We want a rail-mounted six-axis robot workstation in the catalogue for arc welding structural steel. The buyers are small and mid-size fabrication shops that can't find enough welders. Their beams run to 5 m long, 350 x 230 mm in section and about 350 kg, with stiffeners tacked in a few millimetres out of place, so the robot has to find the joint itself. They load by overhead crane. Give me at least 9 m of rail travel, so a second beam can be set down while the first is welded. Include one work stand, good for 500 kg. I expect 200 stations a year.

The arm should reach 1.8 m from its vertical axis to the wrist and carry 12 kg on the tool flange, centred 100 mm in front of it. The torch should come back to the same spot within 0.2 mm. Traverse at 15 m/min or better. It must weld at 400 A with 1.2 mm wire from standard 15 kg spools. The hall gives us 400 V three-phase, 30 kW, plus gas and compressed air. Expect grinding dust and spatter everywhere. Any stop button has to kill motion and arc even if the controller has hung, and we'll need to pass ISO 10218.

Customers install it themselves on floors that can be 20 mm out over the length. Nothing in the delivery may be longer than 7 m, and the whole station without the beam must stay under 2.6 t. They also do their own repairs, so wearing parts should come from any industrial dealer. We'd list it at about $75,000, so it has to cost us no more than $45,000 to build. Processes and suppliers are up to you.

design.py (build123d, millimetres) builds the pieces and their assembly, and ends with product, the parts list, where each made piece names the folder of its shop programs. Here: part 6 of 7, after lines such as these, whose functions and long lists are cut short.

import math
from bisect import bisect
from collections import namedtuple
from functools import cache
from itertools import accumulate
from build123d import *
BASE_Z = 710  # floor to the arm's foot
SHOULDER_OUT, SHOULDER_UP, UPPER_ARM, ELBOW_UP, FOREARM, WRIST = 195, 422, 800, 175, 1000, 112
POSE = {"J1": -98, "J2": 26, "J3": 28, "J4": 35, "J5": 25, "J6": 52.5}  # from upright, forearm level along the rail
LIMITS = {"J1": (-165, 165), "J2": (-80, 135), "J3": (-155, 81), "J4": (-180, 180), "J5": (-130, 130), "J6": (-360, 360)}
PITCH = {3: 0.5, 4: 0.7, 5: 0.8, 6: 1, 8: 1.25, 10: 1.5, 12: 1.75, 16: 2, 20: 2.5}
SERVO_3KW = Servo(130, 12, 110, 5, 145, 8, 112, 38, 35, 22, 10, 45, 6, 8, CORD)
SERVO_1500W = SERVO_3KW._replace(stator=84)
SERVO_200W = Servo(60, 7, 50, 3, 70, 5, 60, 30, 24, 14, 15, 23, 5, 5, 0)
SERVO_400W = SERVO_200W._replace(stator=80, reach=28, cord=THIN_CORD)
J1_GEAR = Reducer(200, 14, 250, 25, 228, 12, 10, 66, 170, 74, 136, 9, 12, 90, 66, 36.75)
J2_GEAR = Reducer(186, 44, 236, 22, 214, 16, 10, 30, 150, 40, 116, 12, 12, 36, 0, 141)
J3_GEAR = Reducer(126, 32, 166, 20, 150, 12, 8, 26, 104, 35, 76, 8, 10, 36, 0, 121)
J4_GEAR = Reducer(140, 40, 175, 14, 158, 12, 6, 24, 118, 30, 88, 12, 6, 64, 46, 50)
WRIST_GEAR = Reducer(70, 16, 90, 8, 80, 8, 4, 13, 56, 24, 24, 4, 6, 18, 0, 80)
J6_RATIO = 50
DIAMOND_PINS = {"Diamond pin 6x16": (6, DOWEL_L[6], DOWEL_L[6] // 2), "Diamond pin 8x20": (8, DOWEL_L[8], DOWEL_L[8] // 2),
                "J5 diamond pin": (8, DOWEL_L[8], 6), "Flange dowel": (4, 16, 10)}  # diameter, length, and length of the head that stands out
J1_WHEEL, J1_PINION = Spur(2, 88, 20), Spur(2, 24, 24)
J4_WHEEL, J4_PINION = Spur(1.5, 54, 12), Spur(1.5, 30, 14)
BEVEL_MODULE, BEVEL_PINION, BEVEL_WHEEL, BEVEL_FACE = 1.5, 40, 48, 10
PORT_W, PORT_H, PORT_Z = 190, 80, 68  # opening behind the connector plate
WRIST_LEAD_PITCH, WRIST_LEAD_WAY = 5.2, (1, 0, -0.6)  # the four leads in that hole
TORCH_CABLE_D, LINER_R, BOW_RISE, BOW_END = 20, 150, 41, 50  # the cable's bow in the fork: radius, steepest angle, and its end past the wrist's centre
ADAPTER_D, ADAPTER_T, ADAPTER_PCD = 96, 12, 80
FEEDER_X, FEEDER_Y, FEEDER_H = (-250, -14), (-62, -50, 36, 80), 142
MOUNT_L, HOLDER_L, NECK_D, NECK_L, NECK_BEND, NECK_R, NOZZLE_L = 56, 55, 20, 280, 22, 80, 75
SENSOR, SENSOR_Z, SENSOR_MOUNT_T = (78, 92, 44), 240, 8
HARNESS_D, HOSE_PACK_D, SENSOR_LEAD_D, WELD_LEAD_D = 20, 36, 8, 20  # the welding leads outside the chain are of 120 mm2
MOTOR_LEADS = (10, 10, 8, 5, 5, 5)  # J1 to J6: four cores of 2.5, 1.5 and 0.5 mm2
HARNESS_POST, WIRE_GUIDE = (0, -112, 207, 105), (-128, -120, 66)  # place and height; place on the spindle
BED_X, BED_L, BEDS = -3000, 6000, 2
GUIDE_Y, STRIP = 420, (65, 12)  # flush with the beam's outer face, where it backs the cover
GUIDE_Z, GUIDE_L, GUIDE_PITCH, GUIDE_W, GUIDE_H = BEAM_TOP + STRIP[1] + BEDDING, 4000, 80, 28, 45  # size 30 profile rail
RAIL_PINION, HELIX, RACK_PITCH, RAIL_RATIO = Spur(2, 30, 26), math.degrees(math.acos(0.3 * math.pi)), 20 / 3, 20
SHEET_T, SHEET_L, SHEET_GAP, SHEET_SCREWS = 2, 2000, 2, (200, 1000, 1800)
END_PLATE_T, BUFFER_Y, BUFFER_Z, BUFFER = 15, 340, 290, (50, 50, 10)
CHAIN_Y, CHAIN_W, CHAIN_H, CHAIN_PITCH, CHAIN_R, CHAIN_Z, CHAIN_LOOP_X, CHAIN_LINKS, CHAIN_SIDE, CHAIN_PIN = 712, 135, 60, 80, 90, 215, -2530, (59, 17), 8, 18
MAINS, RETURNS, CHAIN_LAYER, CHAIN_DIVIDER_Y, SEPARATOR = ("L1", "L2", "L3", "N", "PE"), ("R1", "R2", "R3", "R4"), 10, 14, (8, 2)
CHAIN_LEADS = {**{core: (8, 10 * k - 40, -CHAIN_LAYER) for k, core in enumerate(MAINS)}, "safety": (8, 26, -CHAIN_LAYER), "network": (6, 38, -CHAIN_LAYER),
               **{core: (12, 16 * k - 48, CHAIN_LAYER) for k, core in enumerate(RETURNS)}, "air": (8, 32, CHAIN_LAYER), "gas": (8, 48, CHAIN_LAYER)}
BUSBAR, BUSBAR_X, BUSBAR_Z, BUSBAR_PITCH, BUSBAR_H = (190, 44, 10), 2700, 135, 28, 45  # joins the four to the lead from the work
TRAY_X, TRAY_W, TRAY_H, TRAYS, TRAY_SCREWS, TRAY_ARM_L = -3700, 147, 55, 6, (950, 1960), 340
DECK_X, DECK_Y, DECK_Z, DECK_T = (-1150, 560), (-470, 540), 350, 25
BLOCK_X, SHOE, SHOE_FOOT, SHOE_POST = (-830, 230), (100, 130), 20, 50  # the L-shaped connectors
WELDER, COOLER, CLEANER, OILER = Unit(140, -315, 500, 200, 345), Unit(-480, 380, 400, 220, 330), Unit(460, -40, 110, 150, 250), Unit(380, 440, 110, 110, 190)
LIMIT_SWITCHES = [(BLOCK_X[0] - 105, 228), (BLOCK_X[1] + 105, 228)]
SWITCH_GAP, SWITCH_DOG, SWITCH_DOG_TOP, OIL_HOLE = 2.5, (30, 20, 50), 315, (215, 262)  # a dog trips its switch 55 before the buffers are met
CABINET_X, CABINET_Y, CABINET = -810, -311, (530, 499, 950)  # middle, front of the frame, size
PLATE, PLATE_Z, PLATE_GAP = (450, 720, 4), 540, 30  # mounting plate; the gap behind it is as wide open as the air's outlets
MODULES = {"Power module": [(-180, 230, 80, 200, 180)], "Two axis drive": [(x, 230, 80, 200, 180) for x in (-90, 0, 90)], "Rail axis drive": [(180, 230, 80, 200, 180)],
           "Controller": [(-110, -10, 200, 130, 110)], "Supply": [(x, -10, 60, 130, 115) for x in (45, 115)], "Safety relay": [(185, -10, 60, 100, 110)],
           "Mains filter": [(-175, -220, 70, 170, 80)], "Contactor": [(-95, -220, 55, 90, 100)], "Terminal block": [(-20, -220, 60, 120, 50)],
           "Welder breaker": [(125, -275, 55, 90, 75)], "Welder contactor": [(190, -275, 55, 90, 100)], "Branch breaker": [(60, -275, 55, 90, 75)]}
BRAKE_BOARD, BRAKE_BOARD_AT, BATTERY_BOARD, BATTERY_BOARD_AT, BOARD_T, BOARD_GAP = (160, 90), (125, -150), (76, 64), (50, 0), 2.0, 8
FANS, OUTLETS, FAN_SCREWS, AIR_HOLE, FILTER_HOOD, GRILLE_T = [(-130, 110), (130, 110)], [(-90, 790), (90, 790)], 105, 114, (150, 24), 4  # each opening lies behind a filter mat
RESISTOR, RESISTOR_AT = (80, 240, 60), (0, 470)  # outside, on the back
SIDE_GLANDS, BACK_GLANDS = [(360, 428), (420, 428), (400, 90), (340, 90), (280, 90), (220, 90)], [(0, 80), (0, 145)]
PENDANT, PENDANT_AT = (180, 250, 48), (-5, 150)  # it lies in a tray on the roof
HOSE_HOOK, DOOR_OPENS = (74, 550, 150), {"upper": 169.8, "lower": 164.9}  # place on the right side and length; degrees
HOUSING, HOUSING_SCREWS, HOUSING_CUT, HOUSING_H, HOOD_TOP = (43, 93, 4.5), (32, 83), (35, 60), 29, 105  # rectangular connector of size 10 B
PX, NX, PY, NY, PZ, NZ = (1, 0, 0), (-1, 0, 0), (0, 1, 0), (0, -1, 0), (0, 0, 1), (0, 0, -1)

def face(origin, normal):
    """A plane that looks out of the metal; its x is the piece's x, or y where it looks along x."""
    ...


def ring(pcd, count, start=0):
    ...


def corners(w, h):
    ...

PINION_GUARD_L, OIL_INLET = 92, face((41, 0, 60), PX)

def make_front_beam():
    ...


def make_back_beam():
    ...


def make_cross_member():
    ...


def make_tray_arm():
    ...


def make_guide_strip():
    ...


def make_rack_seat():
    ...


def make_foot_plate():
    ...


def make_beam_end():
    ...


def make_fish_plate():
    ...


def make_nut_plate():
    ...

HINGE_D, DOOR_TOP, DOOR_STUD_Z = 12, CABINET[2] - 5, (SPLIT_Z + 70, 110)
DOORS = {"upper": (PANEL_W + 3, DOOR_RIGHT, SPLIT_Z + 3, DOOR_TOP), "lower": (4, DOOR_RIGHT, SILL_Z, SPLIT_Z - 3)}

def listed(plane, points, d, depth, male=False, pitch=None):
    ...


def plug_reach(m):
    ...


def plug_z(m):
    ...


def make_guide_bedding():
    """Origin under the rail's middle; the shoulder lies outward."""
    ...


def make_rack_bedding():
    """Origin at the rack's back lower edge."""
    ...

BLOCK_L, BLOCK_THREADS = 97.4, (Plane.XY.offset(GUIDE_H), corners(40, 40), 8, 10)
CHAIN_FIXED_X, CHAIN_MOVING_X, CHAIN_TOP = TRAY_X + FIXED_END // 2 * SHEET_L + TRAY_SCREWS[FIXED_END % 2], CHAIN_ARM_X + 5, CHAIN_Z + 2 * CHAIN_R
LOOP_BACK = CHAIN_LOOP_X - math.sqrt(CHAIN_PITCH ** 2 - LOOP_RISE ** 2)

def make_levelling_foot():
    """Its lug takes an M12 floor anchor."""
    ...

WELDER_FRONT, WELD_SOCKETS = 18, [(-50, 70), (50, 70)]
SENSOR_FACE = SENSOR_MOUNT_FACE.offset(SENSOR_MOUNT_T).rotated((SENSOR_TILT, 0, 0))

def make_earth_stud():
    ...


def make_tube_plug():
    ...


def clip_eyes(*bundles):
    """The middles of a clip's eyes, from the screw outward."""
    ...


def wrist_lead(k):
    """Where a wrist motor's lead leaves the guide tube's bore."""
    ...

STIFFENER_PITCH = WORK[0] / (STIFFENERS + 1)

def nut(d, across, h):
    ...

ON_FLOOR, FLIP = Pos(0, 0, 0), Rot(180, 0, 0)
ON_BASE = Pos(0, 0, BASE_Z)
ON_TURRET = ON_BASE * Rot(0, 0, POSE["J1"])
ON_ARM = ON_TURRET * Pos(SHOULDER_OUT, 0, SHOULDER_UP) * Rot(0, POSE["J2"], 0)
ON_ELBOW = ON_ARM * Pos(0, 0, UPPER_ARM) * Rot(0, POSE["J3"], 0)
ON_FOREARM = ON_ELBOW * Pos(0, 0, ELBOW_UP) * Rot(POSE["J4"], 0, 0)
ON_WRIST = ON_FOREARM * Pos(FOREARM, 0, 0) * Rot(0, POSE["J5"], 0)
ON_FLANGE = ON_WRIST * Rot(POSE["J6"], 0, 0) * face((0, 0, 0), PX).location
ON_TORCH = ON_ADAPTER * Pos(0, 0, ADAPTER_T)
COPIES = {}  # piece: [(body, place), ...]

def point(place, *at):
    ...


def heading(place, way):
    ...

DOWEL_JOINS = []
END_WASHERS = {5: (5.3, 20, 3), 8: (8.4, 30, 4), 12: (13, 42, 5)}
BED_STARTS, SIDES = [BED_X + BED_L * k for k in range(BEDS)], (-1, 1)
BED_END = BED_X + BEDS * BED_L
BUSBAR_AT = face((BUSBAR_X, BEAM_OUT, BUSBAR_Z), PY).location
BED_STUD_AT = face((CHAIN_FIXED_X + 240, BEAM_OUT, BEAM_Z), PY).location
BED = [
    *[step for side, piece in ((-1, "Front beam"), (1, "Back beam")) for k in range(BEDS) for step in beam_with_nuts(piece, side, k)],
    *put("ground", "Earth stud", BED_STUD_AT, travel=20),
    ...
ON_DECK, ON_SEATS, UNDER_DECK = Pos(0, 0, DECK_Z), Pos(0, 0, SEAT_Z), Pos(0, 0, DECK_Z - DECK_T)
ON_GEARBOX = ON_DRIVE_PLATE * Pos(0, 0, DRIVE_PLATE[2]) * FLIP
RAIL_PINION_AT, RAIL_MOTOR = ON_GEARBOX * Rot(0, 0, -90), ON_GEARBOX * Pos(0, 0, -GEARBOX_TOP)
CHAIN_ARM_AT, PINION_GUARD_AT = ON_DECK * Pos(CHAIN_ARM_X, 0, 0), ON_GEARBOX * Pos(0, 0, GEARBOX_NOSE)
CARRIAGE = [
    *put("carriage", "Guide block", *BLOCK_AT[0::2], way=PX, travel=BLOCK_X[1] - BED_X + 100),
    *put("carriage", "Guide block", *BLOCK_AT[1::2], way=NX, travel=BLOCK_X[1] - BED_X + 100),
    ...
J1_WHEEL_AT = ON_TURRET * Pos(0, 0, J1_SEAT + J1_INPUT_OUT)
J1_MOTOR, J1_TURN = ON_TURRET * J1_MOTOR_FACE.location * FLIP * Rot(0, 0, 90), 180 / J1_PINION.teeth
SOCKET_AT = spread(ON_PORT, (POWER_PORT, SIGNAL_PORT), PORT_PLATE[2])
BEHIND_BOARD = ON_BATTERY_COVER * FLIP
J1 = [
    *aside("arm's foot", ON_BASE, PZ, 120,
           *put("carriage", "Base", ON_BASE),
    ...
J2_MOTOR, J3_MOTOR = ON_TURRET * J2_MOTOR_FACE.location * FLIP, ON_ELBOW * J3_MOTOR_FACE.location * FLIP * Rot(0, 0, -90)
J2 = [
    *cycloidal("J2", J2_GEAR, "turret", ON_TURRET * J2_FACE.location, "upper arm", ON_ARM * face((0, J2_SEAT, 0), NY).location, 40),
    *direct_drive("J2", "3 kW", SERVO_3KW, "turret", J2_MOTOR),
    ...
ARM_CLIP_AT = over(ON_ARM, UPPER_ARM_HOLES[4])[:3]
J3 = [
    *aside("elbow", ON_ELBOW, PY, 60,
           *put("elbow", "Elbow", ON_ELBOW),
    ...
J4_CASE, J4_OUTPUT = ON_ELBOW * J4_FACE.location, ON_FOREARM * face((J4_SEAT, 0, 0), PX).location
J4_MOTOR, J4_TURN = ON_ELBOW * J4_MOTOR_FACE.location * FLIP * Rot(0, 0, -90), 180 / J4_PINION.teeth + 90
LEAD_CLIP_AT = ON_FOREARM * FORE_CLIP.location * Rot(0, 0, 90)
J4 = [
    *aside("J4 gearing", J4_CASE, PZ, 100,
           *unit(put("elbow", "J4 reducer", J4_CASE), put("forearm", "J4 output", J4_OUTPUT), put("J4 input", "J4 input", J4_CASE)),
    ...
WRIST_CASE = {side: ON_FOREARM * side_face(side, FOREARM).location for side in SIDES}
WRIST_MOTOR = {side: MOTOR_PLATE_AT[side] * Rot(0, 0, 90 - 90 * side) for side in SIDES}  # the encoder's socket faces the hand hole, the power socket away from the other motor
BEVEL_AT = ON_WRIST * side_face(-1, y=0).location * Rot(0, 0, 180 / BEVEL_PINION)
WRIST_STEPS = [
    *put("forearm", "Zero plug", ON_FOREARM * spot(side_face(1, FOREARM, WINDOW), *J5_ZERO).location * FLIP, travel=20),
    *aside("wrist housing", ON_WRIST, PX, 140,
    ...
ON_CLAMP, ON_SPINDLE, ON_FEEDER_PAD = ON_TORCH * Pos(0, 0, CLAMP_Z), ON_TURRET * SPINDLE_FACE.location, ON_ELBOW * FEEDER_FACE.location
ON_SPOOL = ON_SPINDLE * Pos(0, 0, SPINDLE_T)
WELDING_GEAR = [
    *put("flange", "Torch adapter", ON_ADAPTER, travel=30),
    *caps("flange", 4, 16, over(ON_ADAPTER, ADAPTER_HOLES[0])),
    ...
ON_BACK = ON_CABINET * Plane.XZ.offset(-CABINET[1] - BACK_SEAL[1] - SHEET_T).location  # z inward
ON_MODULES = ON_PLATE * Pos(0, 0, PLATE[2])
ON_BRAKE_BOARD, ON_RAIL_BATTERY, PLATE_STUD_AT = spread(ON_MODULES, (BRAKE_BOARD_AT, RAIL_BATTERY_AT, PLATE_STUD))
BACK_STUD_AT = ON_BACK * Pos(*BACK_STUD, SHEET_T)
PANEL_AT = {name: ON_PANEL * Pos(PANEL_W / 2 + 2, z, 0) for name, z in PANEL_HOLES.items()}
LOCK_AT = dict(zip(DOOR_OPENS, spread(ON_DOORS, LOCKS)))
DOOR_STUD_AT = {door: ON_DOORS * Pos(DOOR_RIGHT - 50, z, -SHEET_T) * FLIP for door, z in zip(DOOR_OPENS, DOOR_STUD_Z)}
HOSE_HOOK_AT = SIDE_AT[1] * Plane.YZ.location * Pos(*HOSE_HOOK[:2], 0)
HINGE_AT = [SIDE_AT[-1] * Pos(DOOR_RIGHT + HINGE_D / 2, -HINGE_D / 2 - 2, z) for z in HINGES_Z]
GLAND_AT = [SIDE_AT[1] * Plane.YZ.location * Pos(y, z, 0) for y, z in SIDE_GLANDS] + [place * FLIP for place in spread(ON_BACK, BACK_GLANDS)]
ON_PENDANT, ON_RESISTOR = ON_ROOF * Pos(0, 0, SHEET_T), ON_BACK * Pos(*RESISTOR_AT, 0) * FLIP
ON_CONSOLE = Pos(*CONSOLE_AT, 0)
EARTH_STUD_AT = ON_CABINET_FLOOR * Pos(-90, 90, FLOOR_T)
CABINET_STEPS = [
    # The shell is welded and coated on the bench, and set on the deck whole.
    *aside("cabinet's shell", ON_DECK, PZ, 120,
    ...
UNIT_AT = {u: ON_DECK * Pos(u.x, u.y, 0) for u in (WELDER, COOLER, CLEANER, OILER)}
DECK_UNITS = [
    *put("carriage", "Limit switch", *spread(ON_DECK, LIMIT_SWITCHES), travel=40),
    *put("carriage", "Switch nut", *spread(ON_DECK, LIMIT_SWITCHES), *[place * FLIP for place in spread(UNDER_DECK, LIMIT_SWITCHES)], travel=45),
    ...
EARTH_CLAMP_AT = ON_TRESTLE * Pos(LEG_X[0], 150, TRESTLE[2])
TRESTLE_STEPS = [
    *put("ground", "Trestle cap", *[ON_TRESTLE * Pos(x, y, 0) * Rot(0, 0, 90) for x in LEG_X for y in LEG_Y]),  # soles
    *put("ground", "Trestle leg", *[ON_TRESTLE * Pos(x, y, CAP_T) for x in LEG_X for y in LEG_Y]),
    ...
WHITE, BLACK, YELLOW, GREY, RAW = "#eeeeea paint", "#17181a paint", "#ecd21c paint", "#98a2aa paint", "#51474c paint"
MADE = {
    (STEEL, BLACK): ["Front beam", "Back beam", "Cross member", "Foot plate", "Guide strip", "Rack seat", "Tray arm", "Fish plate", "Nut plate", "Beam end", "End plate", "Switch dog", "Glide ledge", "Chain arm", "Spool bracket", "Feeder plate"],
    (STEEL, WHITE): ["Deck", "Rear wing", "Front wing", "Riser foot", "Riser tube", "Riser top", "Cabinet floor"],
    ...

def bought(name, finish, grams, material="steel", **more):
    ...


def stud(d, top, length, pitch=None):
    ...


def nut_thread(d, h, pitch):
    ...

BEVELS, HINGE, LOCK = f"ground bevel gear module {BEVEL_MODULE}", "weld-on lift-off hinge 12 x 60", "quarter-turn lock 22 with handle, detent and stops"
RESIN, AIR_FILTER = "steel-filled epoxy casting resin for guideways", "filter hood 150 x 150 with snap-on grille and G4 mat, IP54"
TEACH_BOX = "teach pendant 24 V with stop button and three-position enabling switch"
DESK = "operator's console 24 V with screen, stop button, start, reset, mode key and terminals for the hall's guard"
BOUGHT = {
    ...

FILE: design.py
    "Weld nut M5": bought("hexagon weld nut M5", "steel", 2, threads=nut_thread(5, 4, PITCH[5])),
    "Earth stud": bought("weld-on earth stud M6 with ring lug, lock washer and nut", "copper", 12),
    "Tube plug": bought("ribbed tube plug 100 x 60", "black plastic", 35, "HDPE"),
    "Hinge pin half": bought(f"{HINGE}, half with the pin", WHITE, 35),
    "Hinge eye half": bought(f"{HINGE}, half with the eye", WHITE, 25),
    "Cable gland": bought("cable gland M25 x 1.5 with multi-hole seal insert", "black plastic", 20, "PA6", threads=stud(25, 0, 10, 1.5)),
    "Gland nut": bought("lock nut M25 x 1.5", "black plastic", 4, "PA6", threads=nut_thread(25, 6, 1.5)),
    "Mains gland": bought("cable gland M40 x 1.5 with multi-hole seal insert", "black plastic", 55, "PA6", threads=stud(40, 0, 10, 1.5)),
    "Mains gland nut": bought("lock nut M40 x 1.5", "black plastic", 9, "PA6", threads=nut_thread(40, 7, 1.5)),
    "Filter hood": bought(AIR_FILTER, "#c9cbcb plastic", 100, "ABS"),
    "Filter mat": bought(AIR_FILTER, "white plastic", 6, "felt"),
    "Filter grille": bought(AIR_FILTER, "#c9cbcb plastic", 50, "ABS"),
    **{f"{name.capitalize()} door seal": bought("self-adhesive hollow door seal 8 x 18", "black rubber", 70, "rubber EPDM") for name in DOORS},
    "Back seal": bought("self-adhesive foam tape 24 x 3", "black rubber", 30, "foam"),
    "Braking resistor": bought("braking resistor 47 ohm 800 W in a guard cage, with thermal switch, break contact, reset by hand", "zinc steel", 1900),
    "Pendant": bought(TEACH_BOX, "black plastic", 1200, "PC-ABS"),
    "Pendant stop": bought(TEACH_BOX, "#d8341c plastic", 20, "PA6"),
    "Console": bought(DESK, "#c9cbcb paint", 32000),
    "Console stop": bought(DESK, "#d8341c plastic", 20, "PA6"),
    "Rating plate": bought("self-adhesive rating plate 100 x 70", "#3a3d42 paint", 19, "aluminium"),
    "Fan": bought("fan 120 x 25, 24 V 5 W", "black plastic", 160, "PBT-GF30", threads=listed(face((0, 0, 0), NZ), corners(FAN_SCREWS, FAN_SCREWS), 4, 12)),
    "Plate post": bought("hexagon standoff M6 x 30", "zinc steel", 14, threads=nut_thread(6, PLATE_GAP, 1)),
    "Board post": bought("hexagon standoff M3 x 8 with stud", "brass", 2, "brass", threads=stud(3, 0, 4) + listed(Plane.XY.offset(BOARD_GAP), [(0, 0)], 3, BOARD_GAP - 1)),
    **{f"End washer M{d}": bought(f"hardened shaft end washer M{d}, {big} x {t}", "zinc steel", round(0.006 * t * big ** 2)) for d, (hole, big, t) in END_WASHERS.items()},
    "Lock nut M20": {"bought": "ISO4032 M20"},
    "Lock nut M16": {"bought": "ISO4032 M16"},
    "Base dowel": {"bought": "ISO2338 12x24"},
    "Washer M6": {"bought": "ISO7089 M6"},
    "Washer M5": {"bought": "ISO7089 M5"},
    "Clinch nut M4": {"bought": "CLINCH M4"},
    **{piece: {"bought": f"ISO2338 {piece.split()[-1]}"} for piece in COPIES if piece.startswith("Dowel")},
    **{piece: bought(f"hardened and ground dowel pin {d} p6 x {length} with a diamond head {head} long", "steel", round(0.005 * d * d * length, 1)) for piece, (d, length, head) in DIAMOND_PINS.items()},
    **{piece: {"bought": f"ORING {piece.split()[-1]}"} for piece in COPIES if piece.startswith("O-ring")},
    **{piece: {"bought": f"{standard} {piece.split()[-1]}"} for piece in COPIES for kind, standard in (("Cap screw", "ISO4762"), ("Button screw", "ISO7380")) if piece.startswith(kind)},
}
PIECES = {piece: {"folder": piece.lower().replace(" ", "_"), "material": material, "finish": finish} for (material, finish), pieces in MADE.items() for piece in pieces} | BOUGHT


# ================================================================ What is joined, and what moves
def every(piece):
    return [f"{piece}-{k + 1}" for k in range(len(COPIES[piece]))]

def pairs(how, first, second):
    """Joins copies in turn; the shorter list gives each of its copies to as many of the longer as fall to it."""
    first, second = (every(side) if isinstance(side, str) else side for side in (first, second))
    count = max(len(first), len(second))
    return [[first[k * len(first) // count], second[k * len(second) // count], how] for k in range(count)]


BEAMS = [f"{side} beam-{k + 1}" for k in range(BEDS) for side in ("Front", "Back")]
SOLES, BEAM_CAPS = every("Trestle cap")[:6], every("Trestle cap")[6:]
BODIES = {}
for piece, rows in COPIES.items():
    for k, (body_name, place) in enumerate(rows):
        BODIES.setdefault(body_name, []).append(f"{piece}-{k + 1}")

JOINS = [
    *pairs("weld", "Cross member", "Front beam"), *pairs("weld", "Cross member", "Back beam"),
    *pairs("weld", every("Foot plate")[0::2], "Front beam"), *pairs("weld", every("Foot plate")[1::2], "Back beam"),
    *pairs("weld", "Guide strip", BEAMS), *pairs("weld", "Rack seat", "Back beam"), *pairs("weld", "Tray arm", "Back beam"),
    *pairs("weld", "Beam end", BEAMS), *pairs("glue", "Guide bedding", "Guide strip"), *pairs("glue", "Rack bedding", "Rack seat"), *pairs("press", "Edge guard", ["Chain trough-2"]),
    *pairs("weld", "Glide ledge", every("Chain trough")[1:]),
    *pairs("weld", "Switch dog", "End plate"), *pairs("weld", "Nut plate", every("Front beam") + every("Back beam")),
    *pairs("weld", ["Back beam-1", "Cabinet floor-1", "Lower door-1", "Upper door-1", "Cabinet back-1", "Mounting plate-1"], "Earth stud"), *pairs("weld", "Hose hook", "Right side"),
    *pairs("press", "Sleeve grommet", "J1 sleeve"), *pairs("press", "Deck grommet", "Deck"), *pairs("press", "Clinch nut M4", "Cabinet back"),
    *pairs("press", "Mouth bush", ["Forearm-1", "Guide tube-1"]), *pairs("press", "Lead grommet", "Guide tube"), *pairs("press", "Zero plug", "Forearm"),
    *pairs("weld", "Riser tube", ["Riser foot-1", "Riser top-1"]),
    *pairs("press", "Base dowel", ["Deck-1", "Riser top-1"]),
    *pairs("press", "J1 seal", "Turret"), *pairs("press", "J4 seal", "Elbow"), *pairs("press", "Tube seal", "J4 disc"), *pairs("press", "J6 seal", "Wrist nose"),
    *pairs("press", "J6 inner ring", "Tool flange"), *pairs("press", "Side inner ring", "Bevel pinion"), *pairs("press", "Bevel wheel", "Tool flange"),
    *pairs("press", "Gear guard", "Wrist"), *pairs("press", "Sealing cap", "Wrist"), *pairs("press", "Guard seal", "Tool flange"), *DOWEL_JOINS,
    *pairs("clamp", ["Sensor clamp-1", "Clamp cap-1"], "Torch neck"),
    *[join for side in ("Left side", "Right side") for join in pairs("weld", side, ["Cabinet floor-1", "Cabinet roof-1", *every("Cabinet rail")])],
    *pairs("weld", every("Cabinet rail")[0::3], "Cabinet floor"), *pairs("weld", every("Cabinet rail")[2::2], "Cabinet roof"), *pairs("weld", "Pendant tray", "Cabinet roof"),
    *pairs("glue", "Upper door seal", "Upper door"), *pairs("glue", "Lower door seal", "Lower door"), *pairs("glue", "Back seal", "Cabinet back"), *pairs("glue", "Rating plate", "Left side"),
    *pairs("weld", ["Left side-1", "Right side-1"], "Weld nut M5"), *pairs("press", "Tube plug", "Tray arm"),
    *pairs("weld", "Cabinet mullion", every("Cabinet rail")[1:3]), *pairs("weld", "Switch panel", ["Left side-1", "Cabinet mullion-1", *every("Cabinet rail")[1:3]]),
    *pairs("weld", "Hinge pin half", "Right side"), *pairs("weld", "Hinge eye half", ["Lower door-1", "Upper door-1"]),
    *pairs("weld", every("Trestle leg")[0::2], ["Trestle beam-1"]), *pairs("weld", every("Trestle leg")[1::2], ["Trestle beam-2"]),
    *pairs("weld", "Trestle tie", every("Trestle leg")[:4]), *pairs("weld", "Trestle tie", every("Trestle leg")[2:]),
    *pairs("weld", SOLES, "Trestle leg"), *pairs("weld", BEAM_CAPS, every("Trestle beam") * 2), *[join for beam in every("Trestle beam") for join in pairs("weld", "Trestle bearer", [beam])],
    *pairs("weld", "Trestle gusset", "Trestle leg"), *pairs("weld", "Trestle gusset", "Trestle bearer"),
    *pairs("weld", "Contact strip", "Trestle bearer"), *pairs("magnet", "Earth clamp", ["Contact strip-1"]),
    *pairs("rests", "Work beam", "Contact strip"), *pairs("rests", "Pay-off hood", "Pay-off drum"), *pairs("rests", "Pendant", "Pendant tray"),
]


def hinge(name, on, moves, place, way=PZ):
    limits = {"range": [limit - POSE[name] for limit in LIMITS[name]]} if name in LIMITS else {}
    return {"name": name, "type": "hinge", "on": on, "moves": moves, "at": point(place, 0, 0, 0), "axis": heading(place, way), **limits}


RAIL_RANGE = [BED_X + BUFFER[1] - BLOCK_X[0] + SHOE[0] / 2, BED_END - BUFFER[1] - BLOCK_X[1] - SHOE[0] / 2]
JOINTS = [
    {"name": "rail", "type": "slide", "on": "ground", "moves": "carriage", "at": [0, 0, GUIDE_Z], "axis": list(PX), "range": RAIL_RANGE},
    hinge("J1", "carriage", "turret", ON_TURRET),
    hinge("J2", "turret", "upper arm", ON_ARM, PY),
    hinge("J3", "upper arm", "elbow", ON_ELBOW, PY),
    hinge("J4", "elbow", "forearm", ON_FOREARM, PX),
    hinge("J5", "forearm", "wrist", ON_WRIST, PY),
    hinge("J6", "wrist", "flange", ON_FLANGE),
    *[hinge(name, on, name, place, way) for name, on, place, way in (
        ("rail pinion", "carriage", ON_GEARBOX, NZ), ("rail rotor", "carriage", ON_GEARBOX, NZ), ("J1 input", "turret", J1_WHEEL_AT, PZ), ("J1 rotor", "turret", J1_MOTOR, NZ),
        ("J2 rotor", "turret", J2_MOTOR, NZ), ("J3 rotor", "elbow", J3_MOTOR, NZ), ("J4 input", "elbow", J4_CASE, PZ), ("J4 rotor", "elbow", J4_MOTOR, PZ),
        ("J5 input", "forearm", WRIST_CASE[1], PZ), ("J5 rotor", "forearm", WRIST_MOTOR[1], PZ), ("J6 pinion", "wrist", BEVEL_AT, NZ),
        ("J6 input", "forearm", WRIST_CASE[-1], NZ), ("J6 rotor", "forearm", WRIST_MOTOR[-1], NZ), ("spool", "turret", ON_SPOOL, PZ))],
    *[joint for k, (door, hinge_at, frame) in enumerate((("upper", HINGE_AT[-1], "Cabinet mullion-1"), ("lower", HINGE_AT[0], "Left side-1")), 1) for joint in (
        hinge(f"{door} door", "carriage", f"{door} door", hinge_at) | {"range": [0, DOOR_OPENS[door]], "after": {f"{door} lock": 90}, "holds_by": [f"Lock tongue-{k}", frame], "lifts_off": True},
        hinge(f"{door} lock", f"{door} door", f"{door} lock", LOCK_AT[door]) | {"range": [0, 90], "holds_by": [f"Door lock-{k}", f"Lock handle-{k}"]})],
]


def geared(follows, drive, ratio, *between, **more):
    return {"follows": follows, "drive": drive, "ratio": ratio, "between": list(between), **more}


COUPLES = [
    geared("rail pinion", "rail", 360 / (RACK_PITCH * RAIL_PINION.teeth), "Rail pinion-1", "Rack-2"),
    geared("rail rotor", "rail pinion", RAIL_RATIO, "Gearbox input-1", "Gearbox output-1", unit=True),
    geared("J1 input", "J1", J1_GEAR.ratio, "J1 input-1", "J1 output-1", unit=True),
    geared("J1 rotor", "J1 input", -J1_WHEEL.teeth / J1_PINION.teeth, "J1 pinion-1", "J1 wheel-1"),
    geared("J2 rotor", "J2", J2_GEAR.ratio, "J2 input gear-1", "J2 output-1", unit=True),
    geared("J3 rotor", "J3", -J3_GEAR.ratio, "J3 input gear-1", "J3 output-1", unit=True),
    geared("J4 input", "J4", -J4_GEAR.ratio, "J4 input-1", "J4 output-1", unit=True),
    geared("J4 rotor", "J4 input", -J4_WHEEL.teeth / J4_PINION.teeth, "J4 pinion-1", "J4 wheel-1"),
    geared("J5 input", "J5", -WRIST_GEAR.ratio, "J5 wave generator-1", "J5 output-1", unit=True),
    {"follows": "J5 rotor", "drive": "J5 input", "between": ["Pulley-2", "Pulley-1"], "belt": "J5 belt-1"},
    geared("J6 pinion", "J6", BEVEL_WHEEL / BEVEL_PINION, "Bevel pinion-1", "Bevel wheel-1"),
    geared("J6 input", "J6 pinion", -J6_RATIO, "J6 wave generator-1", "J6 output-1", unit=True),
    {"follows": "J6 rotor", "drive": "J6 input", "between": ["Pulley-4", "Pulley-3"], "belt": "J6 belt-1"},
]


def drive(joint, size, copy, rated, peak, speed, **more):
    return {"joint": joint, "by": [f"Stator {size}-{copy}", f"Rotor {size}-{copy}"], "rated": rated, "peak": peak, "speed": speed, "brake": True, **more}


DRIVES = [drive("rail", "1500 W", 1, 4000, 9000, 333), drive("J1", "3 kW", 1, 1100, 2450, 160), drive("J2", "3 kW", 2, 1500, 3060, 160), drive("J3", "1500 W", 2, 500, 1030, 160),
          drive("J4", "400 W", 1, 70, 200, 300), drive("J5", "200 W", 1, 34, 74, 300), drive("J6", "200 W", 2, 20, 40, 500, **{"with": "J5"})]


# ================================================================ Cables
BLACK_SHEATH, RED_SHEATH, GREY_SHEATH = "black rubber", "#c8281e rubber", "#7d8388 rubber"
Station = namedtuple("Station", "body at way")


def track(body, frame, *points):
    """Points of a cable in a link's own axes; three more numbers give its direction there."""
    return [Station(body, Vector(point(frame, *p[:3])), Vector(heading(frame, p[3:])).normalized() if p[3:] else None) for p in points]


def smoothed(spots):
    """Gives each point without a direction that of the arc through it and its neighbours."""
    chords = [b.at - a.at for a, b in zip(spots, spots[1:])]
    return [s._replace(way=s.way or (a / a.length ** 2 + b / b.length ** 2).normalized()) for s, a, b in zip(spots, chords[:1] + chords, chords + chords[-1:])]


def lane(spots, r, angle):
    """The way of one lead in a bundle, at r from its middle."""
    spots, out = smoothed(spots), []
    side = Plane((0, 0, 0), z_dir=spots[0].way).x_dir.rotate(Axis((0, 0, 0), spots[0].way), angle)
    for before, s in zip(spots[:1] + spots, spots):
        between = (before.way + s.way).normalized()
        side -= between * (side.dot(s.way) / between.dot(s.way))
        out.append(s._replace(at=s.at + side * r))
    return out


def cable(d, finish, *ways):
    spots = smoothed([s for part in ways for s in part])
    return {"d": d, "finish": finish, "through": [[s.body, [round(c, 2) for c in s.at], [round(c, 4) for c in s.way]] for s in spots]}


def on_deck(*points):
    return track("carriage", ON_FLOOR, *points)


def power_plug(body, place, m):
    return track(body, place, (-plug_reach(m), 0, plug_z(m), *PX))


def encoder_plug(body, place, m):
    return track(body, place, (0, plug_reach(m), plug_z(m), *NY))


def terminal(piece, row, dx=0, copy=0):
    """A place on a module's upper (1) or lower (-1) row of terminals."""
    x, y, w, h, d = MODULES[piece][copy]
    return track("carriage", ON_MODULES, (x + dx, y + row * (h / 2 - 16), d, *PZ))


def in_cabinet(*points):
    return track("carriage", ON_MODULES, *points)


def out_of_gland(k):
    return track("carriage", GLAND_AT[k], (0, 0, -14, *PZ), (0, 0, 32 if 0 < k < len(SIDE_GLANDS) else 42, *PZ))


def backward(spots):
    return [s._replace(way=-s.way if s.way else None) for s in spots[::-1]]


def jumper(d, start, end, *between):
    return cable(d, GREY_SHEATH, start, in_cabinet(*between), backward(end))


def through_chain(lead):
    """From the chain's fixed end to its moving end; each lead has its own lane."""
    d, across, layer = CHAIN_LEADS[lead]
    x, y, low, high = LOOP_BACK + CHAIN_R, CHAIN_Y + across, CHAIN_Z - layer, CHAIN_TOP + layer
    return (track("ground", ON_FLOOR, (CHAIN_FIXED_X + 190, y, low, *NX), (CHAIN_LOOP_X + STIFFENER_PITCH + 100, y, low, *NX))
            + on_deck((x, y, low, *NX), (LOOP_BACK - layer, y, CHAIN_Z + CHAIN_R, *PZ), (x, y, high, *PX), (CHAIN_MOVING_X + 30, y, high, *PX)))


def from_floor(lead):
    """Up through the trough's window, between the ledges, and through the chain."""
    d, y, layer = CHAIN_LEADS[lead]
    return track("ground", ON_FLOOR, (3000, CHAIN_Y + y, d / 2 + (CHAIN_LAYER - layer) / 2, *NX), (2820, CHAIN_Y + y, 85 - layer), (2640, CHAIN_Y + y, 184 - layer)) + through_chain(lead)


def from_hall(lead):
    d, y, layer = CHAIN_LEADS[lead]
    return track("ground", ON_FLOOR, (3200 - y, 1300, d / 2, *NY), (3200 - y, CHAIN_Y + 200, d / 2, *NY)) + from_floor(lead)


def from_console(lead):
    """Along the floor under the tray."""
    d, y, layer = CHAIN_LEADS[lead]
    return (track("ground", ON_CONSOLE, (60, y, 40, *PX), (400, y + 60, d / 2, 2, 1, 0))
            + track("ground", ON_FLOOR, (TRAY_X, 600 + y, d / 2, *PX), (3000, 600 + y, d / 2, *PX), (3056, 656 + y, 14, *PY)) + from_floor(lead))


# ---------------------------------------------------------------- From the base's sockets to each motor
POWER_TRUNK = track("carriage", SOCKET_AT[0], (0, 0, -22, *NZ)) + track("carriage", ON_BASE, (-185, -54, 39), (-120, -32, 28), (-62, -16, 21), (0, -10, 66, *PZ)) + track("turret", ON_BASE, (0, -10, 240, *PZ))
SIGNAL_TRUNK = track("carriage", SOCKET_AT[1], (0, 0, -16, *NZ)) + track("carriage", ON_BASE, (-190, -16, 42), (-120, 0, 28), (-62, 11, 21), (0, 14, 66, *PZ)) + track("turret", ON_BASE, (0, 14, 240, *PZ))
POST_EYE = (*HARNESS_POST[:2], HARNESS_POST[2] + HARNESS_POST[3])


def up_the_arm(eye):
    """Through one eye of each twin clip."""
    x, z = clip_eyes(HARNESS_D, HOSE_PACK_D)[eye]
    return [s for place in ARM_CLIP_AT for s in track("upper arm", place, (x, 0, z, *heading(place.inverse() * ON_ARM, PZ)))]


HARNESS = (track("turret", ON_TURRET, (-2, -48, 306), (*POST_EYE, *NY), (5, -190, 320), (60, -232, 345)) + track("upper arm", ON_ARM, (-30, -222, 5), (-42, -196, 110)) + up_the_arm(0)
           + track("elbow", ON_ELBOW, (75, -200, -68), (178, -182, -14), (220, -130, 70), (172, -92, 140)) + track("elbow", ON_ELBOW, (163, -63, 215, *PZ), (163, -63, 232, *PZ)))
TO_WRIST = track("elbow", ON_ELBOW, (132, -50, 280), (92, -24, 250), (108, -6, 206))


def through_j4(angle):
    """Beside the torch cable in the J4 sleeve and the guide tube, with half a turn round it."""
    return (track("elbow", ON_ELBOW * Pos(0, 0, ELBOW_UP), (168, *ring(27, 1, angle)[0], *PX))
            + track("forearm", ON_FOREARM, *[(236 + 68 * k, *ring(27, 1, angle + 18 + 54 * k)[0]) for k in range(4)]))


def out_of_tube(k):
    """Down through the guide tube's hole, toward the hand hole."""
    return track("forearm", ON_FOREARM, (*wrist_lead(k), *WRIST_LEAD_WAY))


def among_six(k):
    """The angle of an axis's lead in a bundle: thick and thin ones take turns."""
    return 120 * k + 60 * (k > 2)


def arm_leads(k, body, frame, place, m, power, signal):
    """A motor's power and brake lead, and its encoder lead; k counts the axes from 0."""
    leads = []
    for n, (size, trunk, r, own, plug) in enumerate(((MOTOR_LEADS[k], POWER_TRUNK, 7.5, power, power_plug), (5, SIGNAL_TRUNK, 5.5, signal, encoder_plug))):
        in_harness, in_sleeve = 2 * (k - 2) + n, 2 * (k - 4) + n  # its place among the leads that go so far
        spots = lane(trunk, r, among_six(k))
        if in_harness >= 0:
            spots += lane(HARNESS, 7 * (in_harness > 0), 360 / 7 * in_harness)
        if in_sleeve >= 0:
            spots += lane(TO_WRIST, 4, 90 * in_sleeve) + through_j4(30 + 40 * in_sleeve) + out_of_tube(in_sleeve)
        leads.append(cable(size, BLACK_SHEATH, spots, track(body, frame, *own), plug(body, place, m)))
    return leads


def battery_plug(place):
    return track("carriage", place, (33, -11, BOARD_GAP + BOARD_T + 7, *PZ))


ARM_CABLES = [
    *arm_leads(0, "turret", ON_TURRET, J1_MOTOR, SERVO_3KW, [(-10, 40, 335), (-42, 110, 385, *PY), (-112, 110, 417, *NY)], [(-15, 30, 330), (-90, 82, 360), (-190, 65, 390), (-218, 18, 413)]),
    *arm_leads(1, "turret", ON_TURRET, J2_MOTOR, SERVO_3KW, [(15, 35, 330), (45, 150, 405)], [(25, 25, 330), (70, 110, 470), (160, 195, 535)]),
    *arm_leads(2, "elbow", ON_ELBOW, J3_MOTOR, SERVO_1500W, [(130, -20, 285), (90, 90, 245), (25, 145, 170)], [(135, -15, 280), (120, 100, 235), (125, 150, 60), (110, 155, 8)]),
    *arm_leads(3, "elbow", ON_ELBOW, J4_MOTOR, SERVO_400W, [(135, -35, 272), (70, 40, 255)], [(130, -30, 280), (85, 80, 235), (52, 118, 192)]),
    *arm_leads(4, "forearm", ON_FOREARM, WRIST_MOTOR[1], SERVO_200W, [(503, -26, -38)], [(500, -8, -50), (518, -26, -92), (545, -39, -104)]),
    *arm_leads(5, "forearm", ON_FOREARM, WRIST_MOTOR[-1], SERVO_200W, [(502, 3, -50), (530, 8, -94), (600, 14, -98), (672, 26, -94), (694, 37, -72)], [(502, 11, -50), (530, 20, -96), (610, 38, -105)]),
    # The battery lead's loop lets the cover come 100 out.
    cable(3, BLACK_SHEATH, battery_plug(BEHIND_BOARD), track("carriage", ON_BASE, (-215, 95, 80), (-205, 95, 40), (-212, 60, 30), (-215, 45, 70), (-215, 25, 105), (-218, -10, 95)), track("carriage", SOCKET_AT[1], (0, -8, -16, *PZ))),
]

# ---------------------------------------------------------------- Wire, gas, water and welding current
FEEDER_REAR = FEEDER_X[0]
WELD_SOCKET = [track("carriage", UNIT_AT[WELDER], (-WELDER.w / 2 - 14, y, 15 + z, *NX)) for y, z in WELD_SOCKETS]
OVER_HOOK = track("carriage", HOSE_HOOK_AT, (0, 8 + HOSE_PACK_D / 2, HOSE_HOOK[2] - 40, 1, 0, 0.5))
# The hose pack hangs from the hook in a loop that pays out as J1 turns.
HOSE_PACK = (on_deck((-470, -295, 580, *PZ), (-466, -298, 855, *PZ)) + OVER_HOOK + on_deck((-404, -176, 855, *NZ), (-395, -185, 630, *NZ), (-447, -152, 560, -1, 0.6, 0), (-500, -120, 630, *PZ), (-500, -120, 900, *PZ))
             + track("turret", ON_TURRET, (130, -360, 330), (70, -265, 350)) + track("upper arm", ON_ARM, (-160, -215, 80)) + up_the_arm(1)
             + track("elbow", ON_ELBOW, (-160, -130, -45), (-360, -25, -55), (-420, 10, 55), (FEEDER_REAR - 55, 0, 146, *PX), (FEEDER_REAR, 0, 146, *PX)))
BEHIND_COOLER = on_deck((-860, 700, 405), (-420, 640, 385), (-228, 480, 368), (-228, 200, 366, *NY), (-335, -100, 366, *NY))


def in_pack(k):
    """Six leads lie round the welding lead."""
    return lane(HOSE_PACK, HOSE_PACK_D / 2 - 4, 60 * k)


def lifted(spots, z):
    return [s._replace(at=s.at + Vector(0, 0, z)) for s in spots]


def on_busbar(k):
    return track("ground", BUSBAR_AT, (BUSBAR_PITCH * (k - 2), 0, BUSBAR_H, *PZ))


def to_unit(u, x, y, z, *direction):
    return track("carriage", UNIT_AT[u], (x, y, z, *direction))


def bow(y=0):
    """The torch cable's way through the fork: three arcs of the liner's radius, up, over and into the wrist. They hold the slack that J5 draws at its ends."""
    r, rise, tilt = LINER_R, math.radians(BOW_RISE), math.radians(POSE["J5"])
    top = 2 * r * (1 - math.cos(rise))
    fall = math.acos((1 + math.cos(tilt) - (top + BOW_END * math.sin(tilt)) / r) / 2)
    x = FOREARM + BOW_END * math.cos(tilt) - r * (2 * math.sin(fall) - math.sin(tilt))
    crest = lambda a: (x + r * math.sin(a), y, top - r * (1 - math.cos(a)), math.cos(a), 0, -math.sin(a))
    return (track("forearm", ON_FOREARM, (x - 2 * r * math.sin(rise), y, 0, *PX), crest(-rise), crest(0))
            + track("wrist", ON_FOREARM, crest(fall)) + track("wrist", ON_WRIST, (BOW_END, y, 0, *PX)))


WELD_CABLES = [
    # The torch cable is pushed in from the flange, its power pin of 24 first, and is clamped in the feeder's nose. The torch's rotary union takes J6.
    cable(TORCH_CABLE_D, BLACK_SHEATH, track("elbow", ON_ELBOW, (FEEDER_X[1], 0, ELBOW_UP, *PX), (168, 0, ELBOW_UP, *PX)), bow(), track("flange", ON_TORCH, (0, 0, MOUNT_L, *PZ))),
    # The collision switch's lead lies beside it, from the mount to a coupling on the feeder.
    cable(4, GREY_SHEATH, track("elbow", ON_ELBOW, (FEEDER_X[1], 26, ELBOW_UP - 8, *PX), (70, 17, ELBOW_UP - 4)), through_j4(-5), track("forearm", ON_FOREARM, (520, -12.2, 0, *PX)), bow(-12.2),
          track("flange", ON_WRIST, (WRIST + ADAPTER_T, -12.2, 0, *PX))),
    # The wire's conduit bows out behind the upper arm, and pays out as J2 and J3 go forward.
    cable(8, BLACK_SHEATH, track("turret", ON_SPINDLE, *[(WIRE_GUIDE[0], WIRE_GUIDE[1] + y, WIRE_GUIDE[2], *NY) for y in (11, -30)]), track("turret", ON_TURRET, (-215, 145, 895), (-390, 175, 1205)),
          track("elbow", ON_ELBOW, (-410, 30, 135), (FEEDER_REAR - 18, 0, ELBOW_UP, *PX))),
    cable(WELD_LEAD_D, RED_SHEATH, WELD_SOCKET[0], on_deck((-390, -315, 455)), HOSE_PACK),
    *[cable(8, BLACK_SHEATH, to_unit(COOLER, COOLER.w / 2, y, 120, *PX), on_deck((-235 + 12 * k, 240, 440), (-305 + 12 * k, 0, 392), (-335, -190 - 12 * k, 400), (-440, -275, 470)), in_pack(k)) for k, y in enumerate((-70, -45))],
    cable(8, BLACK_SHEATH, from_hall("gas"), lifted(BEHIND_COOLER[1:], 20), on_deck((-380, -215, 392), (-450, -280, 470)), in_pack(2)),
    cable(8, BLACK_SHEATH, to_unit(WELDER, -WELDER.w / 2, 0, 85, *NX), on_deck((-380, -305, 470)), in_pack(3)),
    # The return's four cores share one plug at the welder, and go through the chain to the busbar. One lead goes on under the bed to the trestle.
    *[cable(CHAIN_LEADS[core][0], RED_SHEATH, lane(WELD_SOCKET[1] + on_deck((-260, -225, 385)) + backward(BEHIND_COOLER), 8.6, 90 * k), backward(through_chain(core)),
            track("ground", ON_FLOOR, (2580, CHAIN_Y + CHAIN_LEADS[core][1], 170), (2640 + 22 * k, 610 + 14 * k, 138)), backward(on_busbar(k))) for k, core in enumerate(RETURNS)],
    cable(WELD_LEAD_D, RED_SHEATH, on_busbar(4),
          track("ground", ON_FLOOR, (2745, 575, 72, *NZ), (2720, 500, 10, -1, -3, 0), (2560, 360, 10), (2100, 200, 10), (900, -150, 10), (-500, -330, 10), (-1200, -710, 10), (-1380, -900, 12), (-1580, -950, 12),
              (-1740, -920, 30), (-1880, -1080, 12), (-2020, -1120, 11), (-2060, -1010, 11), (-1970, -910, 11), (-1780, -910, 12), (-1580, -980, 30), (-1510, -1140, 12), (-1580, -1350, 11), (-1660, -1480, 11), (-1450, -1800, 10),
              (-900, -1970, 10), (-720, -1990, 10), (-510, -2140, 10, 2, -1, 0), (-350, -2200, 10, *PX), (-265, -2200, 100, *PZ), (-325, -2180, 210), (-380, -2080, 400), (-380, -1910, 510), (-352, -1760, 548)),
          track("ground", EARTH_CLAMP_AT, (0, -13, 32, *PY))),
    # The seam tracker's lead has a loop for J4 before its clip, and one for J5 and J6 after it.
    cable(SENSOR_LEAD_D, "#1f8fd6 rubber", track("elbow", ON_ELBOW, (FEEDER_X[1], 24, 232, *PX), (90, 70, 262), (210, 112, 215)), track("forearm", ON_FOREARM, (265, 60, -120), (300, -15, -200), (345, 25, -205), (330, 75, -120), (325, 100, -30)),
          track("forearm", LEAD_CLIP_AT, (clip_eyes(SENSOR_LEAD_D)[0][0], 0, clip_eyes(SENSOR_LEAD_D)[0][1], *heading(LEAD_CLIP_AT.inverse() * ON_FOREARM, PX))),
          track("forearm", ON_FOREARM, (520, 125, 30), (770, 125, 10), (840, 116, -85), (860, 0, -135), (960, -130, -160)),
          track("flange", ON_FOREARM, (1100, -220, -180), (1200, -190, -150)), track("flange", ON_TORCH, (0, 110, 165)), track("flange", ON_TORCH * SENSOR_FACE.location, (SENSOR[0] / 2, -30, SENSOR[2] / 2, *NX))),
    # Compressed air for the torch cleaner.
    cable(8, BLACK_SHEATH, from_hall("air"), on_deck((-900, 738, 410), (-420, 665, 412), (-150, 520, 395), (150, 465, 358), (290, 350, 357), (420, 250, 360), (460, 130, 385)), to_unit(CLEANER, 0, CLEANER.d / 2, 70, *NY)),
]

# ---------------------------------------------------------------- Oil: five metered lines, to the guide blocks and to the pinion
THROUGH_DECK = on_deck((*OIL_HOLE, DECK_Z + 15, *NZ), (*OIL_HOLE, DECK_Z - DECK_T - 3, *NZ))


def oil_line(k, end, *under_deck):
    return cable(4, "steel", to_unit(OILER, -OILER.w / 2, 8 * k - 16, 60, *NX), on_deck((250 - 4 * k, 350, 412)), lane(THROUGH_DECK, 6, 72 * k), on_deck(*under_deck), end)


def to_block(k, *under_deck):
    x, y, inward = BLOCK_X[k // 2], SIDES[k % 2] * GUIDE_Y, 1 - 2 * (k // 2)
    z = GUIDE_Z + 36
    return oil_line(k, on_deck((x + inward * BLOCK_L / 2, y, z, -inward, 0, 0)), *under_deck, (x + inward * 100, 0.8 * y, z + 2), (x + inward * 92, 0.96 * y, z))


OIL_LINES = [to_block(0, (170, 190, 305), (-100, 120, 308), (-400, -10, 308), (-640, -200, 298)), to_block(1, (160, 205, 300), (-60, 205, 308), (-380, 205, 308), (-620, 240, 298)),
             to_block(2, (205, 205, 305), (170, -200, 312)), to_block(3, (180, 275, 282)),
             oil_line(4, track("carriage", PINION_GUARD_AT * OIL_INLET.location, (0, 0, -2, *NZ)), (185, 290, 215))]

# ---------------------------------------------------------------- Cabinet and deck
POWER, DRIVE, RAIL, CONTROL, SUPPLY, RELAY, FILTER, CONTACTOR, BLOCK, BREAKER, WELD_CONTACTOR, BRANCH = MODULES
EARTH_SHEATH = "#9bbf1e rubber"


def panel(name, deep, dx=0):
    return track("carriage", PANEL_AT[name], (dx, 0, -deep, *NZ))


def on_board(x, y, height=14):
    return track("carriage", ON_BRAKE_BOARD, (x, y, BOARD_GAP + BOARD_T + height, *PZ))


def brake_terminal(k):
    return on_board(19 * (k - 3) - 3.5, -38.5)


def on_stud(body, place, way):
    return track(body, place, (0, 0, 20, *way))


def service_loop(k, x, plug_top):
    """From a gland down, round and up to its plug on the base, so that the plug can be pulled and laid aside."""
    y0, y1, z = GLAND_AT[k].position.Y, SOCKET_AT[k].position.Y, BASE_Z + PORT_Z
    loop = on_deck((x, y0, z - 60, *NZ), (x, y0, z - 150, *NZ), (x, (y0 + y1) / 2, z - 150 - (y0 - y1) / 2, *NY), (x, y1, z - 150, *PZ), (x, y1, z - 60, *PZ))
    return out_of_gland(k) + loop + track("carriage", SOCKET_AT[k], (0, 0, plug_top, *NZ))


TO_BASE = [service_loop(0, -441, HOOD_TOP), service_loop(1, -405, 62)]
MAINS_IN = on_deck((-900, 640, 380), (-812, 480, 430)) + backward(out_of_gland(-2)) + in_cabinet((-6, -445, 90), (-16, -370, 135), (-20, -285, 112))

SIGNALS_IN = backward(out_of_gland(-1)) + in_cabinet((12, -372, 62), (22, -290, 112), (22, -190, 165))


def from_pendant(k):
    return lane(track("carriage", ON_PENDANT, (0, PENDANT[1] / 2 + 30, PENDANT[2] - 16, *PY)) + on_deck((-790, 180, 1328), (-722, 265, 1230), (-712, 255, 900, *NZ), (-720, 300, 620), (-775, 335, 520), (-808, 285, 496)), 3, 180 * k)


def from_resistor(x):
    return track("carriage", ON_RESISTOR, (x, RESISTOR[1] / 2, RESISTOR[2] / 2, *PY)) + on_deck((x - 815, 250, 620), (x - 818, 300, 545))


CABINET_CABLES = [
    *[cable(CHAIN_LEADS[core][0], EARTH_SHEATH if core == "PE" else BLACK_SHEATH, from_hall(core), lane(MAINS_IN, 8, 72 * k), backward(terminal(BLOCK, -1, 9 * k - 18))) for k, core in enumerate(MAINS)],
    jumper(14, terminal(BLOCK, 1), panel("switch", 60, -4), (-110, -90, 240), (-205, 220, 340)),
    jumper(12, panel("switch", 60, 5), terminal(FILTER, -1), (-225, 230, 320), (-215, -200, 190)),
    jumper(12, panel("switch", 60, 0), terminal(BREAKER, 1), (-190, 230, 325), (-60, -20, 290), (100, -215, 180)),
    jumper(10, terminal(FILTER, 1, 15), terminal(CONTACTOR, 1), (-130, -170, 145)),
    jumper(10, terminal(CONTACTOR, -1), terminal(POWER, -1), (-120, -190, 200), (-170, 70, 245)),
    jumper(10, terminal(FILTER, 1, -10), terminal(BRANCH, -1), (-150, -175, 170), (30, -280, 160)),
    *[jumper(6, terminal(BRANCH, 1, 16 * k - 16), terminal(SUPPLY, -1, 0, k), (48 + 20 * k, -210, 135), (MODULES[SUPPLY][k][0], -95, 165)) for k in range(2)],
    jumper(12, terminal(BREAKER, -1, -8), terminal(WELD_CONTACTOR, 1, 8), (155, -277, 142)),
    *[jumper(8, terminal(*a), terminal(*b), (x, 314, 212)) for a, b, x in (((POWER, 1, 15), (DRIVE, 1, -15), -135), ((DRIVE, 1, 15), (DRIVE, 1, -15, 1), -45), ((DRIVE, 1, 15, 1), (DRIVE, 1, -15, 2), 45), ((DRIVE, 1, 15, 2), (RAIL, 1, -15), 135))],
    jumper(5, terminal(SUPPLY, 1, -18), terminal(CONTROL, 1, 80), (0, 39, 140)),
    jumper(5, terminal(SUPPLY, 1, 18), terminal(RELAY, 1, -20), (115, 32, 150)),
    jumper(5, terminal(CONTROL, 1, -60), terminal(POWER, -1, -20), (-185, 95, 210)),
    # The stop circuit. In: the cabinet's button, the console with the hall's guard, and the pendant.
    jumper(5, panel("stop", 50), terminal(RELAY, 1, 20), (-120, 200, 330), (170, 50, 215)),
    *[cable(d, GREY_SHEATH, start, lane(SIGNALS_IN, 10, 360 / 7 * k), in_cabinet(inside), backward(end)) for k, (d, start, inside, end) in enumerate((
        (8, from_console("safety") + on_deck((-880, 670, 435), (-800, 500, 490)), (165, -85, 185), terminal(RELAY, -1, 5)),
        (5, from_pendant(0), (175, -90, 175), terminal(RELAY, -1, 13)),
        (6, from_pendant(1), (-140, -100, 175), terminal(CONTROL, -1, -60)),
        (6, from_console("network") + on_deck((-875, 680, 435), (-790, 500, 490)), (-155, -105, 185), terminal(CONTROL, -1, -75)),
        (8, from_resistor(0), (-130, 70, 240), terminal(POWER, -1, 22)),
        # The coil of the drives' contactor is fed from the safety relay through the braking resistor's thermal switch.
        (4, from_resistor(-24), (150, -95, 165), terminal(RELAY, -1, -20)),
        (4, from_resistor(-14), (-50, -170, 160), terminal(CONTACTOR, 1, 15))))],
    # Out: the welder's contactor, the safe torque off of each drive, the brakes' supply, and a signal to the controller.
    jumper(5, terminal(RELAY, -1, 20), terminal(WELD_CONTACTOR, 1, -15), (203, -75, 150), (180, -215, 140)),
    *[jumper(4, terminal(RELAY, 1, 8 * k - 12), end, (165 + 6 * k, 55, 175), (end[0].at.X - CABINET_X + 15, 115, 215)) for k, end in enumerate([terminal(DRIVE, -1, 29, n) for n in range(3)] + [terminal(RAIL, -1, -25)])],
    jumper(6, terminal(RELAY, -1, -4), on_board(-20.5, 38.5), (165, -62, 142), (112, -105, 100)),
    jumper(4, terminal(RELAY, -1, -12), terminal(CONTROL, -1, 85), (140, -62, 150), (10, -68, 150)),
    jumper(5, panel("lamp", 34), terminal(SUPPLY, 1), (-130, 150, 330), (20, 55, 190)),
    jumper(5, terminal(SUPPLY, 1, 0, 1), on_board(-57.5, 38.5), (105, 0, 165), (72, -88, 130)),
    jumper(5, terminal(CONTROL, -1, 70), on_board(0, 40, 7), (10, -85, 150), (105, -108, 90)),
    *[jumper(4, terminal(SUPPLY, 1, 12 * s, 1), track("carriage", ON_BACK, (x, y, SHEET_T + 25, *PZ)), (115 + 20 * s, -30, 175), (x, y - PLATE_Z + 70, 125)) for s, (x, y) in zip(SIDES, FANS)],
    # Earth: the cabinet's floor and with it the deck, the back, the mounting plate, each door, and the bed from the hall's own bar.
    cable(6, EARTH_SHEATH, terminal(BLOCK, 1, -7), in_cabinet((-10, -210, 100), (24, -300, 105), (42, -395, 60)), on_stud("carriage", BACK_STUD_AT, NZ)),
    cable(6, EARTH_SHEATH, terminal(BLOCK, 1, 7), in_cabinet((2, -205, 90), (16, -285, 85)), on_stud("carriage", PLATE_STUD_AT, NZ)),
    cable(6, EARTH_SHEATH, terminal(BLOCK, 1, -20), in_cabinet((-52, -215, 100), (-62, -310, 110)), on_stud("carriage", EARTH_STUD_AT, NZ)),
    *[cable(5, EARTH_SHEATH, terminal(BLOCK, 1, 20), in_cabinet((20, -215, 190), (170, z - PLATE_Z - 30, 340)), on_stud(f"{door} door", DOOR_STUD_AT[door], NZ)) for door, z in zip(DOOR_OPENS, DOOR_STUD_Z)],
    cable(8, EARTH_SHEATH, track("ground", ON_FLOOR, (2780, 1350, 4, -1, -2, 0), (2600, 950, 4, -1, -4, 0), (2510, 640, 95)), on_stud("ground", BED_STUD_AT, NZ)),
    # Motor and brake cores leave by the first gland, encoder pairs by the second.
    *[cable(d, BLACK_SHEATH, terminal(DRIVE, -1, 14 * (k % 2) - 24, k // 2), in_cabinet((33 * k - 85, 80, 245 + 6 * k), (130, -125 + 10 * k, 250)), lane(TO_BASE[0], 9.5, among_six(k))) for k, d in enumerate(MOTOR_LEADS)],
    *[cable(8, BLACK_SHEATH, terminal(DRIVE, -1, 15, k), in_cabinet((-55 + 80 * k, 80, 225), (140, -90, 195)), lane(TO_BASE[1], 4.8, 120 * k)) for k in range(3)],
    *[cable(3, GREY_SHEATH, brake_terminal(k), in_cabinet((110 + 8 * k, -170, 160)), lane(TO_BASE[0], 13, 120 * (k // 2) + 42 + 36 * (k % 2))) for k in range(1, 7)],
    *[cable(d, BLACK_SHEATH, start, in_cabinet(*inside, (205, -420, 100)), lane(out_of_gland(2), 4.8, angle), on_deck(*outside), plug("carriage", RAIL_MOTOR, SERVO_1500W)) for d, start, inside, angle, outside, plug in (
        (9, terminal(RAIL, -1), [(200, 70, 250), (205, -250, 160)], 0, [(-330, 130, 460), (-130, 285, 565)], power_plug),
        (6, terminal(RAIL, -1, 22), [(215, 70, 240), (215, -250, 150)], 120, [(-330, 120, 450), (-150, 185, 520), (25, 185, 575)], encoder_plug),
        (3, battery_plug(ON_RAIL_BATTERY), [(-40, -345, 130), (90, -375, 185)], 200, [(-330, 126, 457), (-150, 190, 527), (22, 190, 581)], encoder_plug),  # the rail encoder's cells
        (3, brake_terminal(0), [(75, -270, 120)], 250, [(-330, 135, 470), (-130, 290, 575)], power_plug))],
    cable(17, BLACK_SHEATH, terminal(WELD_CONTACTOR, -1), in_cabinet((168, -335, 175), (170, -415, 212)), out_of_gland(4), on_deck((-340, 20, 385), (-230, 215, 372), (-90, 195, 400), (170, 190, 400), (290, 60, 368), (340, -140, 368), (470, -195, 400), (505, -262, 432)),
          to_unit(WELDER, WELDER.w / 2, 0, 100, *NX)),
    *[cable(d, GREY_SHEATH, start, in_cabinet((75 + 8 * k, -160 if k else -280, 200 if k else 150), (170, -420, 160)), lane(out_of_gland(3), 6.3, 60 * k), on_deck(*outside), end) for k, (d, start, outside, end) in enumerate((
        (6, terminal(BRANCH, 1, 16), [(-380, 80, 420), (-400, 200, 440)], to_unit(COOLER, 60, -COOLER.d / 2, 100, *PY)),
        (5, terminal(CONTROL, -1, 40), [(-330, 80, 380), (-210, 212, 385), (-90, 180, 410), (170, 175, 410), (272, 50, 376), (325, -160, 385), (450, -240, 470)], to_unit(WELDER, WELDER.w / 2, 0, 160, *NX)),
        (4, terminal(CONTROL, -1, 20), [(-330, 90, 375), (-210, 218, 395), (-90, 188, 418), (170, 182, 418), (310, 40, 400)], to_unit(CLEANER, -CLEANER.w / 2, 0, 70, *PX)),
        (4, terminal(CONTROL, -1), [(-330, 100, 370), (-210, 222, 403), (-90, 196, 425), (170, 190, 425), (350, 290, 420)], to_unit(OILER, 0, -OILER.d / 2, 70, *PY)),
        (4, terminal(CONTROL, -1, -20), [(-330, 110, 365), (-210, 226, 410), (-90, 204, 432), (170, 198, 432), (315, 224, 425)], track("carriage", ON_DECK, (*LIMIT_SWITCHES[1], 38, *NZ))),
        (4, terminal(CONTROL, -1, -40), [(-440, 130, 400), (-560, 235, 380), (-860, 245, 400), (-920, 230, 418)], track("carriage", ON_DECK, (*LIMIT_SWITCHES[0], 38, *NZ)))))],
    cable(6, BLACK_SHEATH, terminal(CONTROL, -1, 55), in_cabinet((60, -160, 215), (170, -420, 160)), out_of_gland(3), on_deck((-420, -10, 425), (-385, -170, 410), (-450, -275, 480)), in_pack(4)),  # to the seam tracker
    # The torch's guards: the collision switch goes to the safety relay; the cooler's flow switch to the welder's interlock and to the controller.
    cable(5, GREY_SHEATH, terminal(RELAY, -1, 0), in_cabinet((160, -110, 215), (175, -330, 255), (195, -425, 250)), lane(out_of_gland(5), 4, 0), on_deck((-430, -110, 430), (-402, -195, 425), (-455, -268, 480)), in_pack(5)),
    cable(4, GREY_SHEATH, terminal(CONTROL, -1, 30), in_cabinet((40, -170, 235), (185, -425, 240)), lane(out_of_gland(5), 4, 180), on_deck((-440, -40, 470), (-440, 170, 475)), to_unit(COOLER, 30, -COOLER.d / 2, 100, *PY)),
    cable(5, GREY_SHEATH, to_unit(COOLER, COOLER.w / 2, -90, 80, *PX), on_deck((-200, 260, 420), (-90, 212, 440), (170, 206, 440), (300, 50, 385), (350, -150, 400), (460, -215, 450), (470, -275, 475)),
          to_unit(WELDER, WELDER.w / 2, 30, 130, *NX)),
]
CABLES = ARM_CABLES + WELD_CABLES + OIL_LINES + CABINET_CABLES


def move(seconds, rail, *angles, **more):
    return {"move": {"rail": rail, **dict(zip(POSE, angles))}, "seconds": seconds, **more}


SHOW = [
    move(0.6, 0, 12.1, -12, 3, -67, 23, 65),
    move(0.4, 0, 10.8, -0.9, 5.4, -73.1, 14.2, 71.8),
    move(0.5, 0, 10.6, 4.8, -3.4, -71, 16.6, 68.8, steady=True),
    move(0.5, 0, 10.4, 10.5, -12.7, -68.9, 19.4, 65.7, steady=True),
    move(0.4, 0, 11.6, 0.4, -13.1, -64, 29, 59),
    move(1.5, 400, 12.2, -11.5, 2.6, -39, -3, -45),
    move(0.4, 400, 12, 2.6, 0, -43.7, -14.4, -40.3),
    move(1.0, STIFFENER_PITCH, 12, 2.6, 0, -43.7, -14.4, -40.3, steady=True),
    move(0.3, STIFFENER_PITCH, 12.2, -11.5, 2.6, -39, -3, -45),
    move(0.4, STIFFENER_PITCH, 10, -20, 0, -37, -56, -50),
    move(0.8, STIFFENER_PITCH, 8, -POSE["J2"], -POSE["J3"], -POSE["J4"], 75, -POSE["J6"]),
]


def placed(piece, shape):
    return [place * shape for body_name, place in COPIES[piece]]


if __name__ == "__main__":
    assembly = Compound(children=[
        *placed("Front beam", make_front_beam()),  # Front beam
        *placed("Nut plate", make_nut_plate()),  # Nut plate
        *placed("Back beam", make_back_beam()),  # Back beam
        *placed("Earth stud", make_earth_stud()),  # Earth stud
        *placed("Cross member", make_cross_member()),  # Cross member
        *placed("Foot plate", make_foot_plate()),  # Foot plate
        *placed("Beam end", make_beam_end()),  # Beam end
        *placed("Levelling foot", make_levelling_foot()),  # Levelling foot
        *placed("Lock nut M20", nut(20, 30, 18)),  # Lock nut M20
        *placed("Guide strip", make_guide_strip()),  # Guide strip
        *placed("Rack seat", make_rack_seat()),  # Rack seat
        *placed("Tray arm", make_tray_arm()),  # Tray arm
        *placed("Tube plug", make_tube_plug()),  # Tube plug
        *placed("Fish plate", make_fish_plate()),  # Fish plate
        *placed("Guide bedding", make_guide_bedding()),  # Guide bedding
        *placed("Rack bedding", make_rack_bedding()),  # Rack bedding
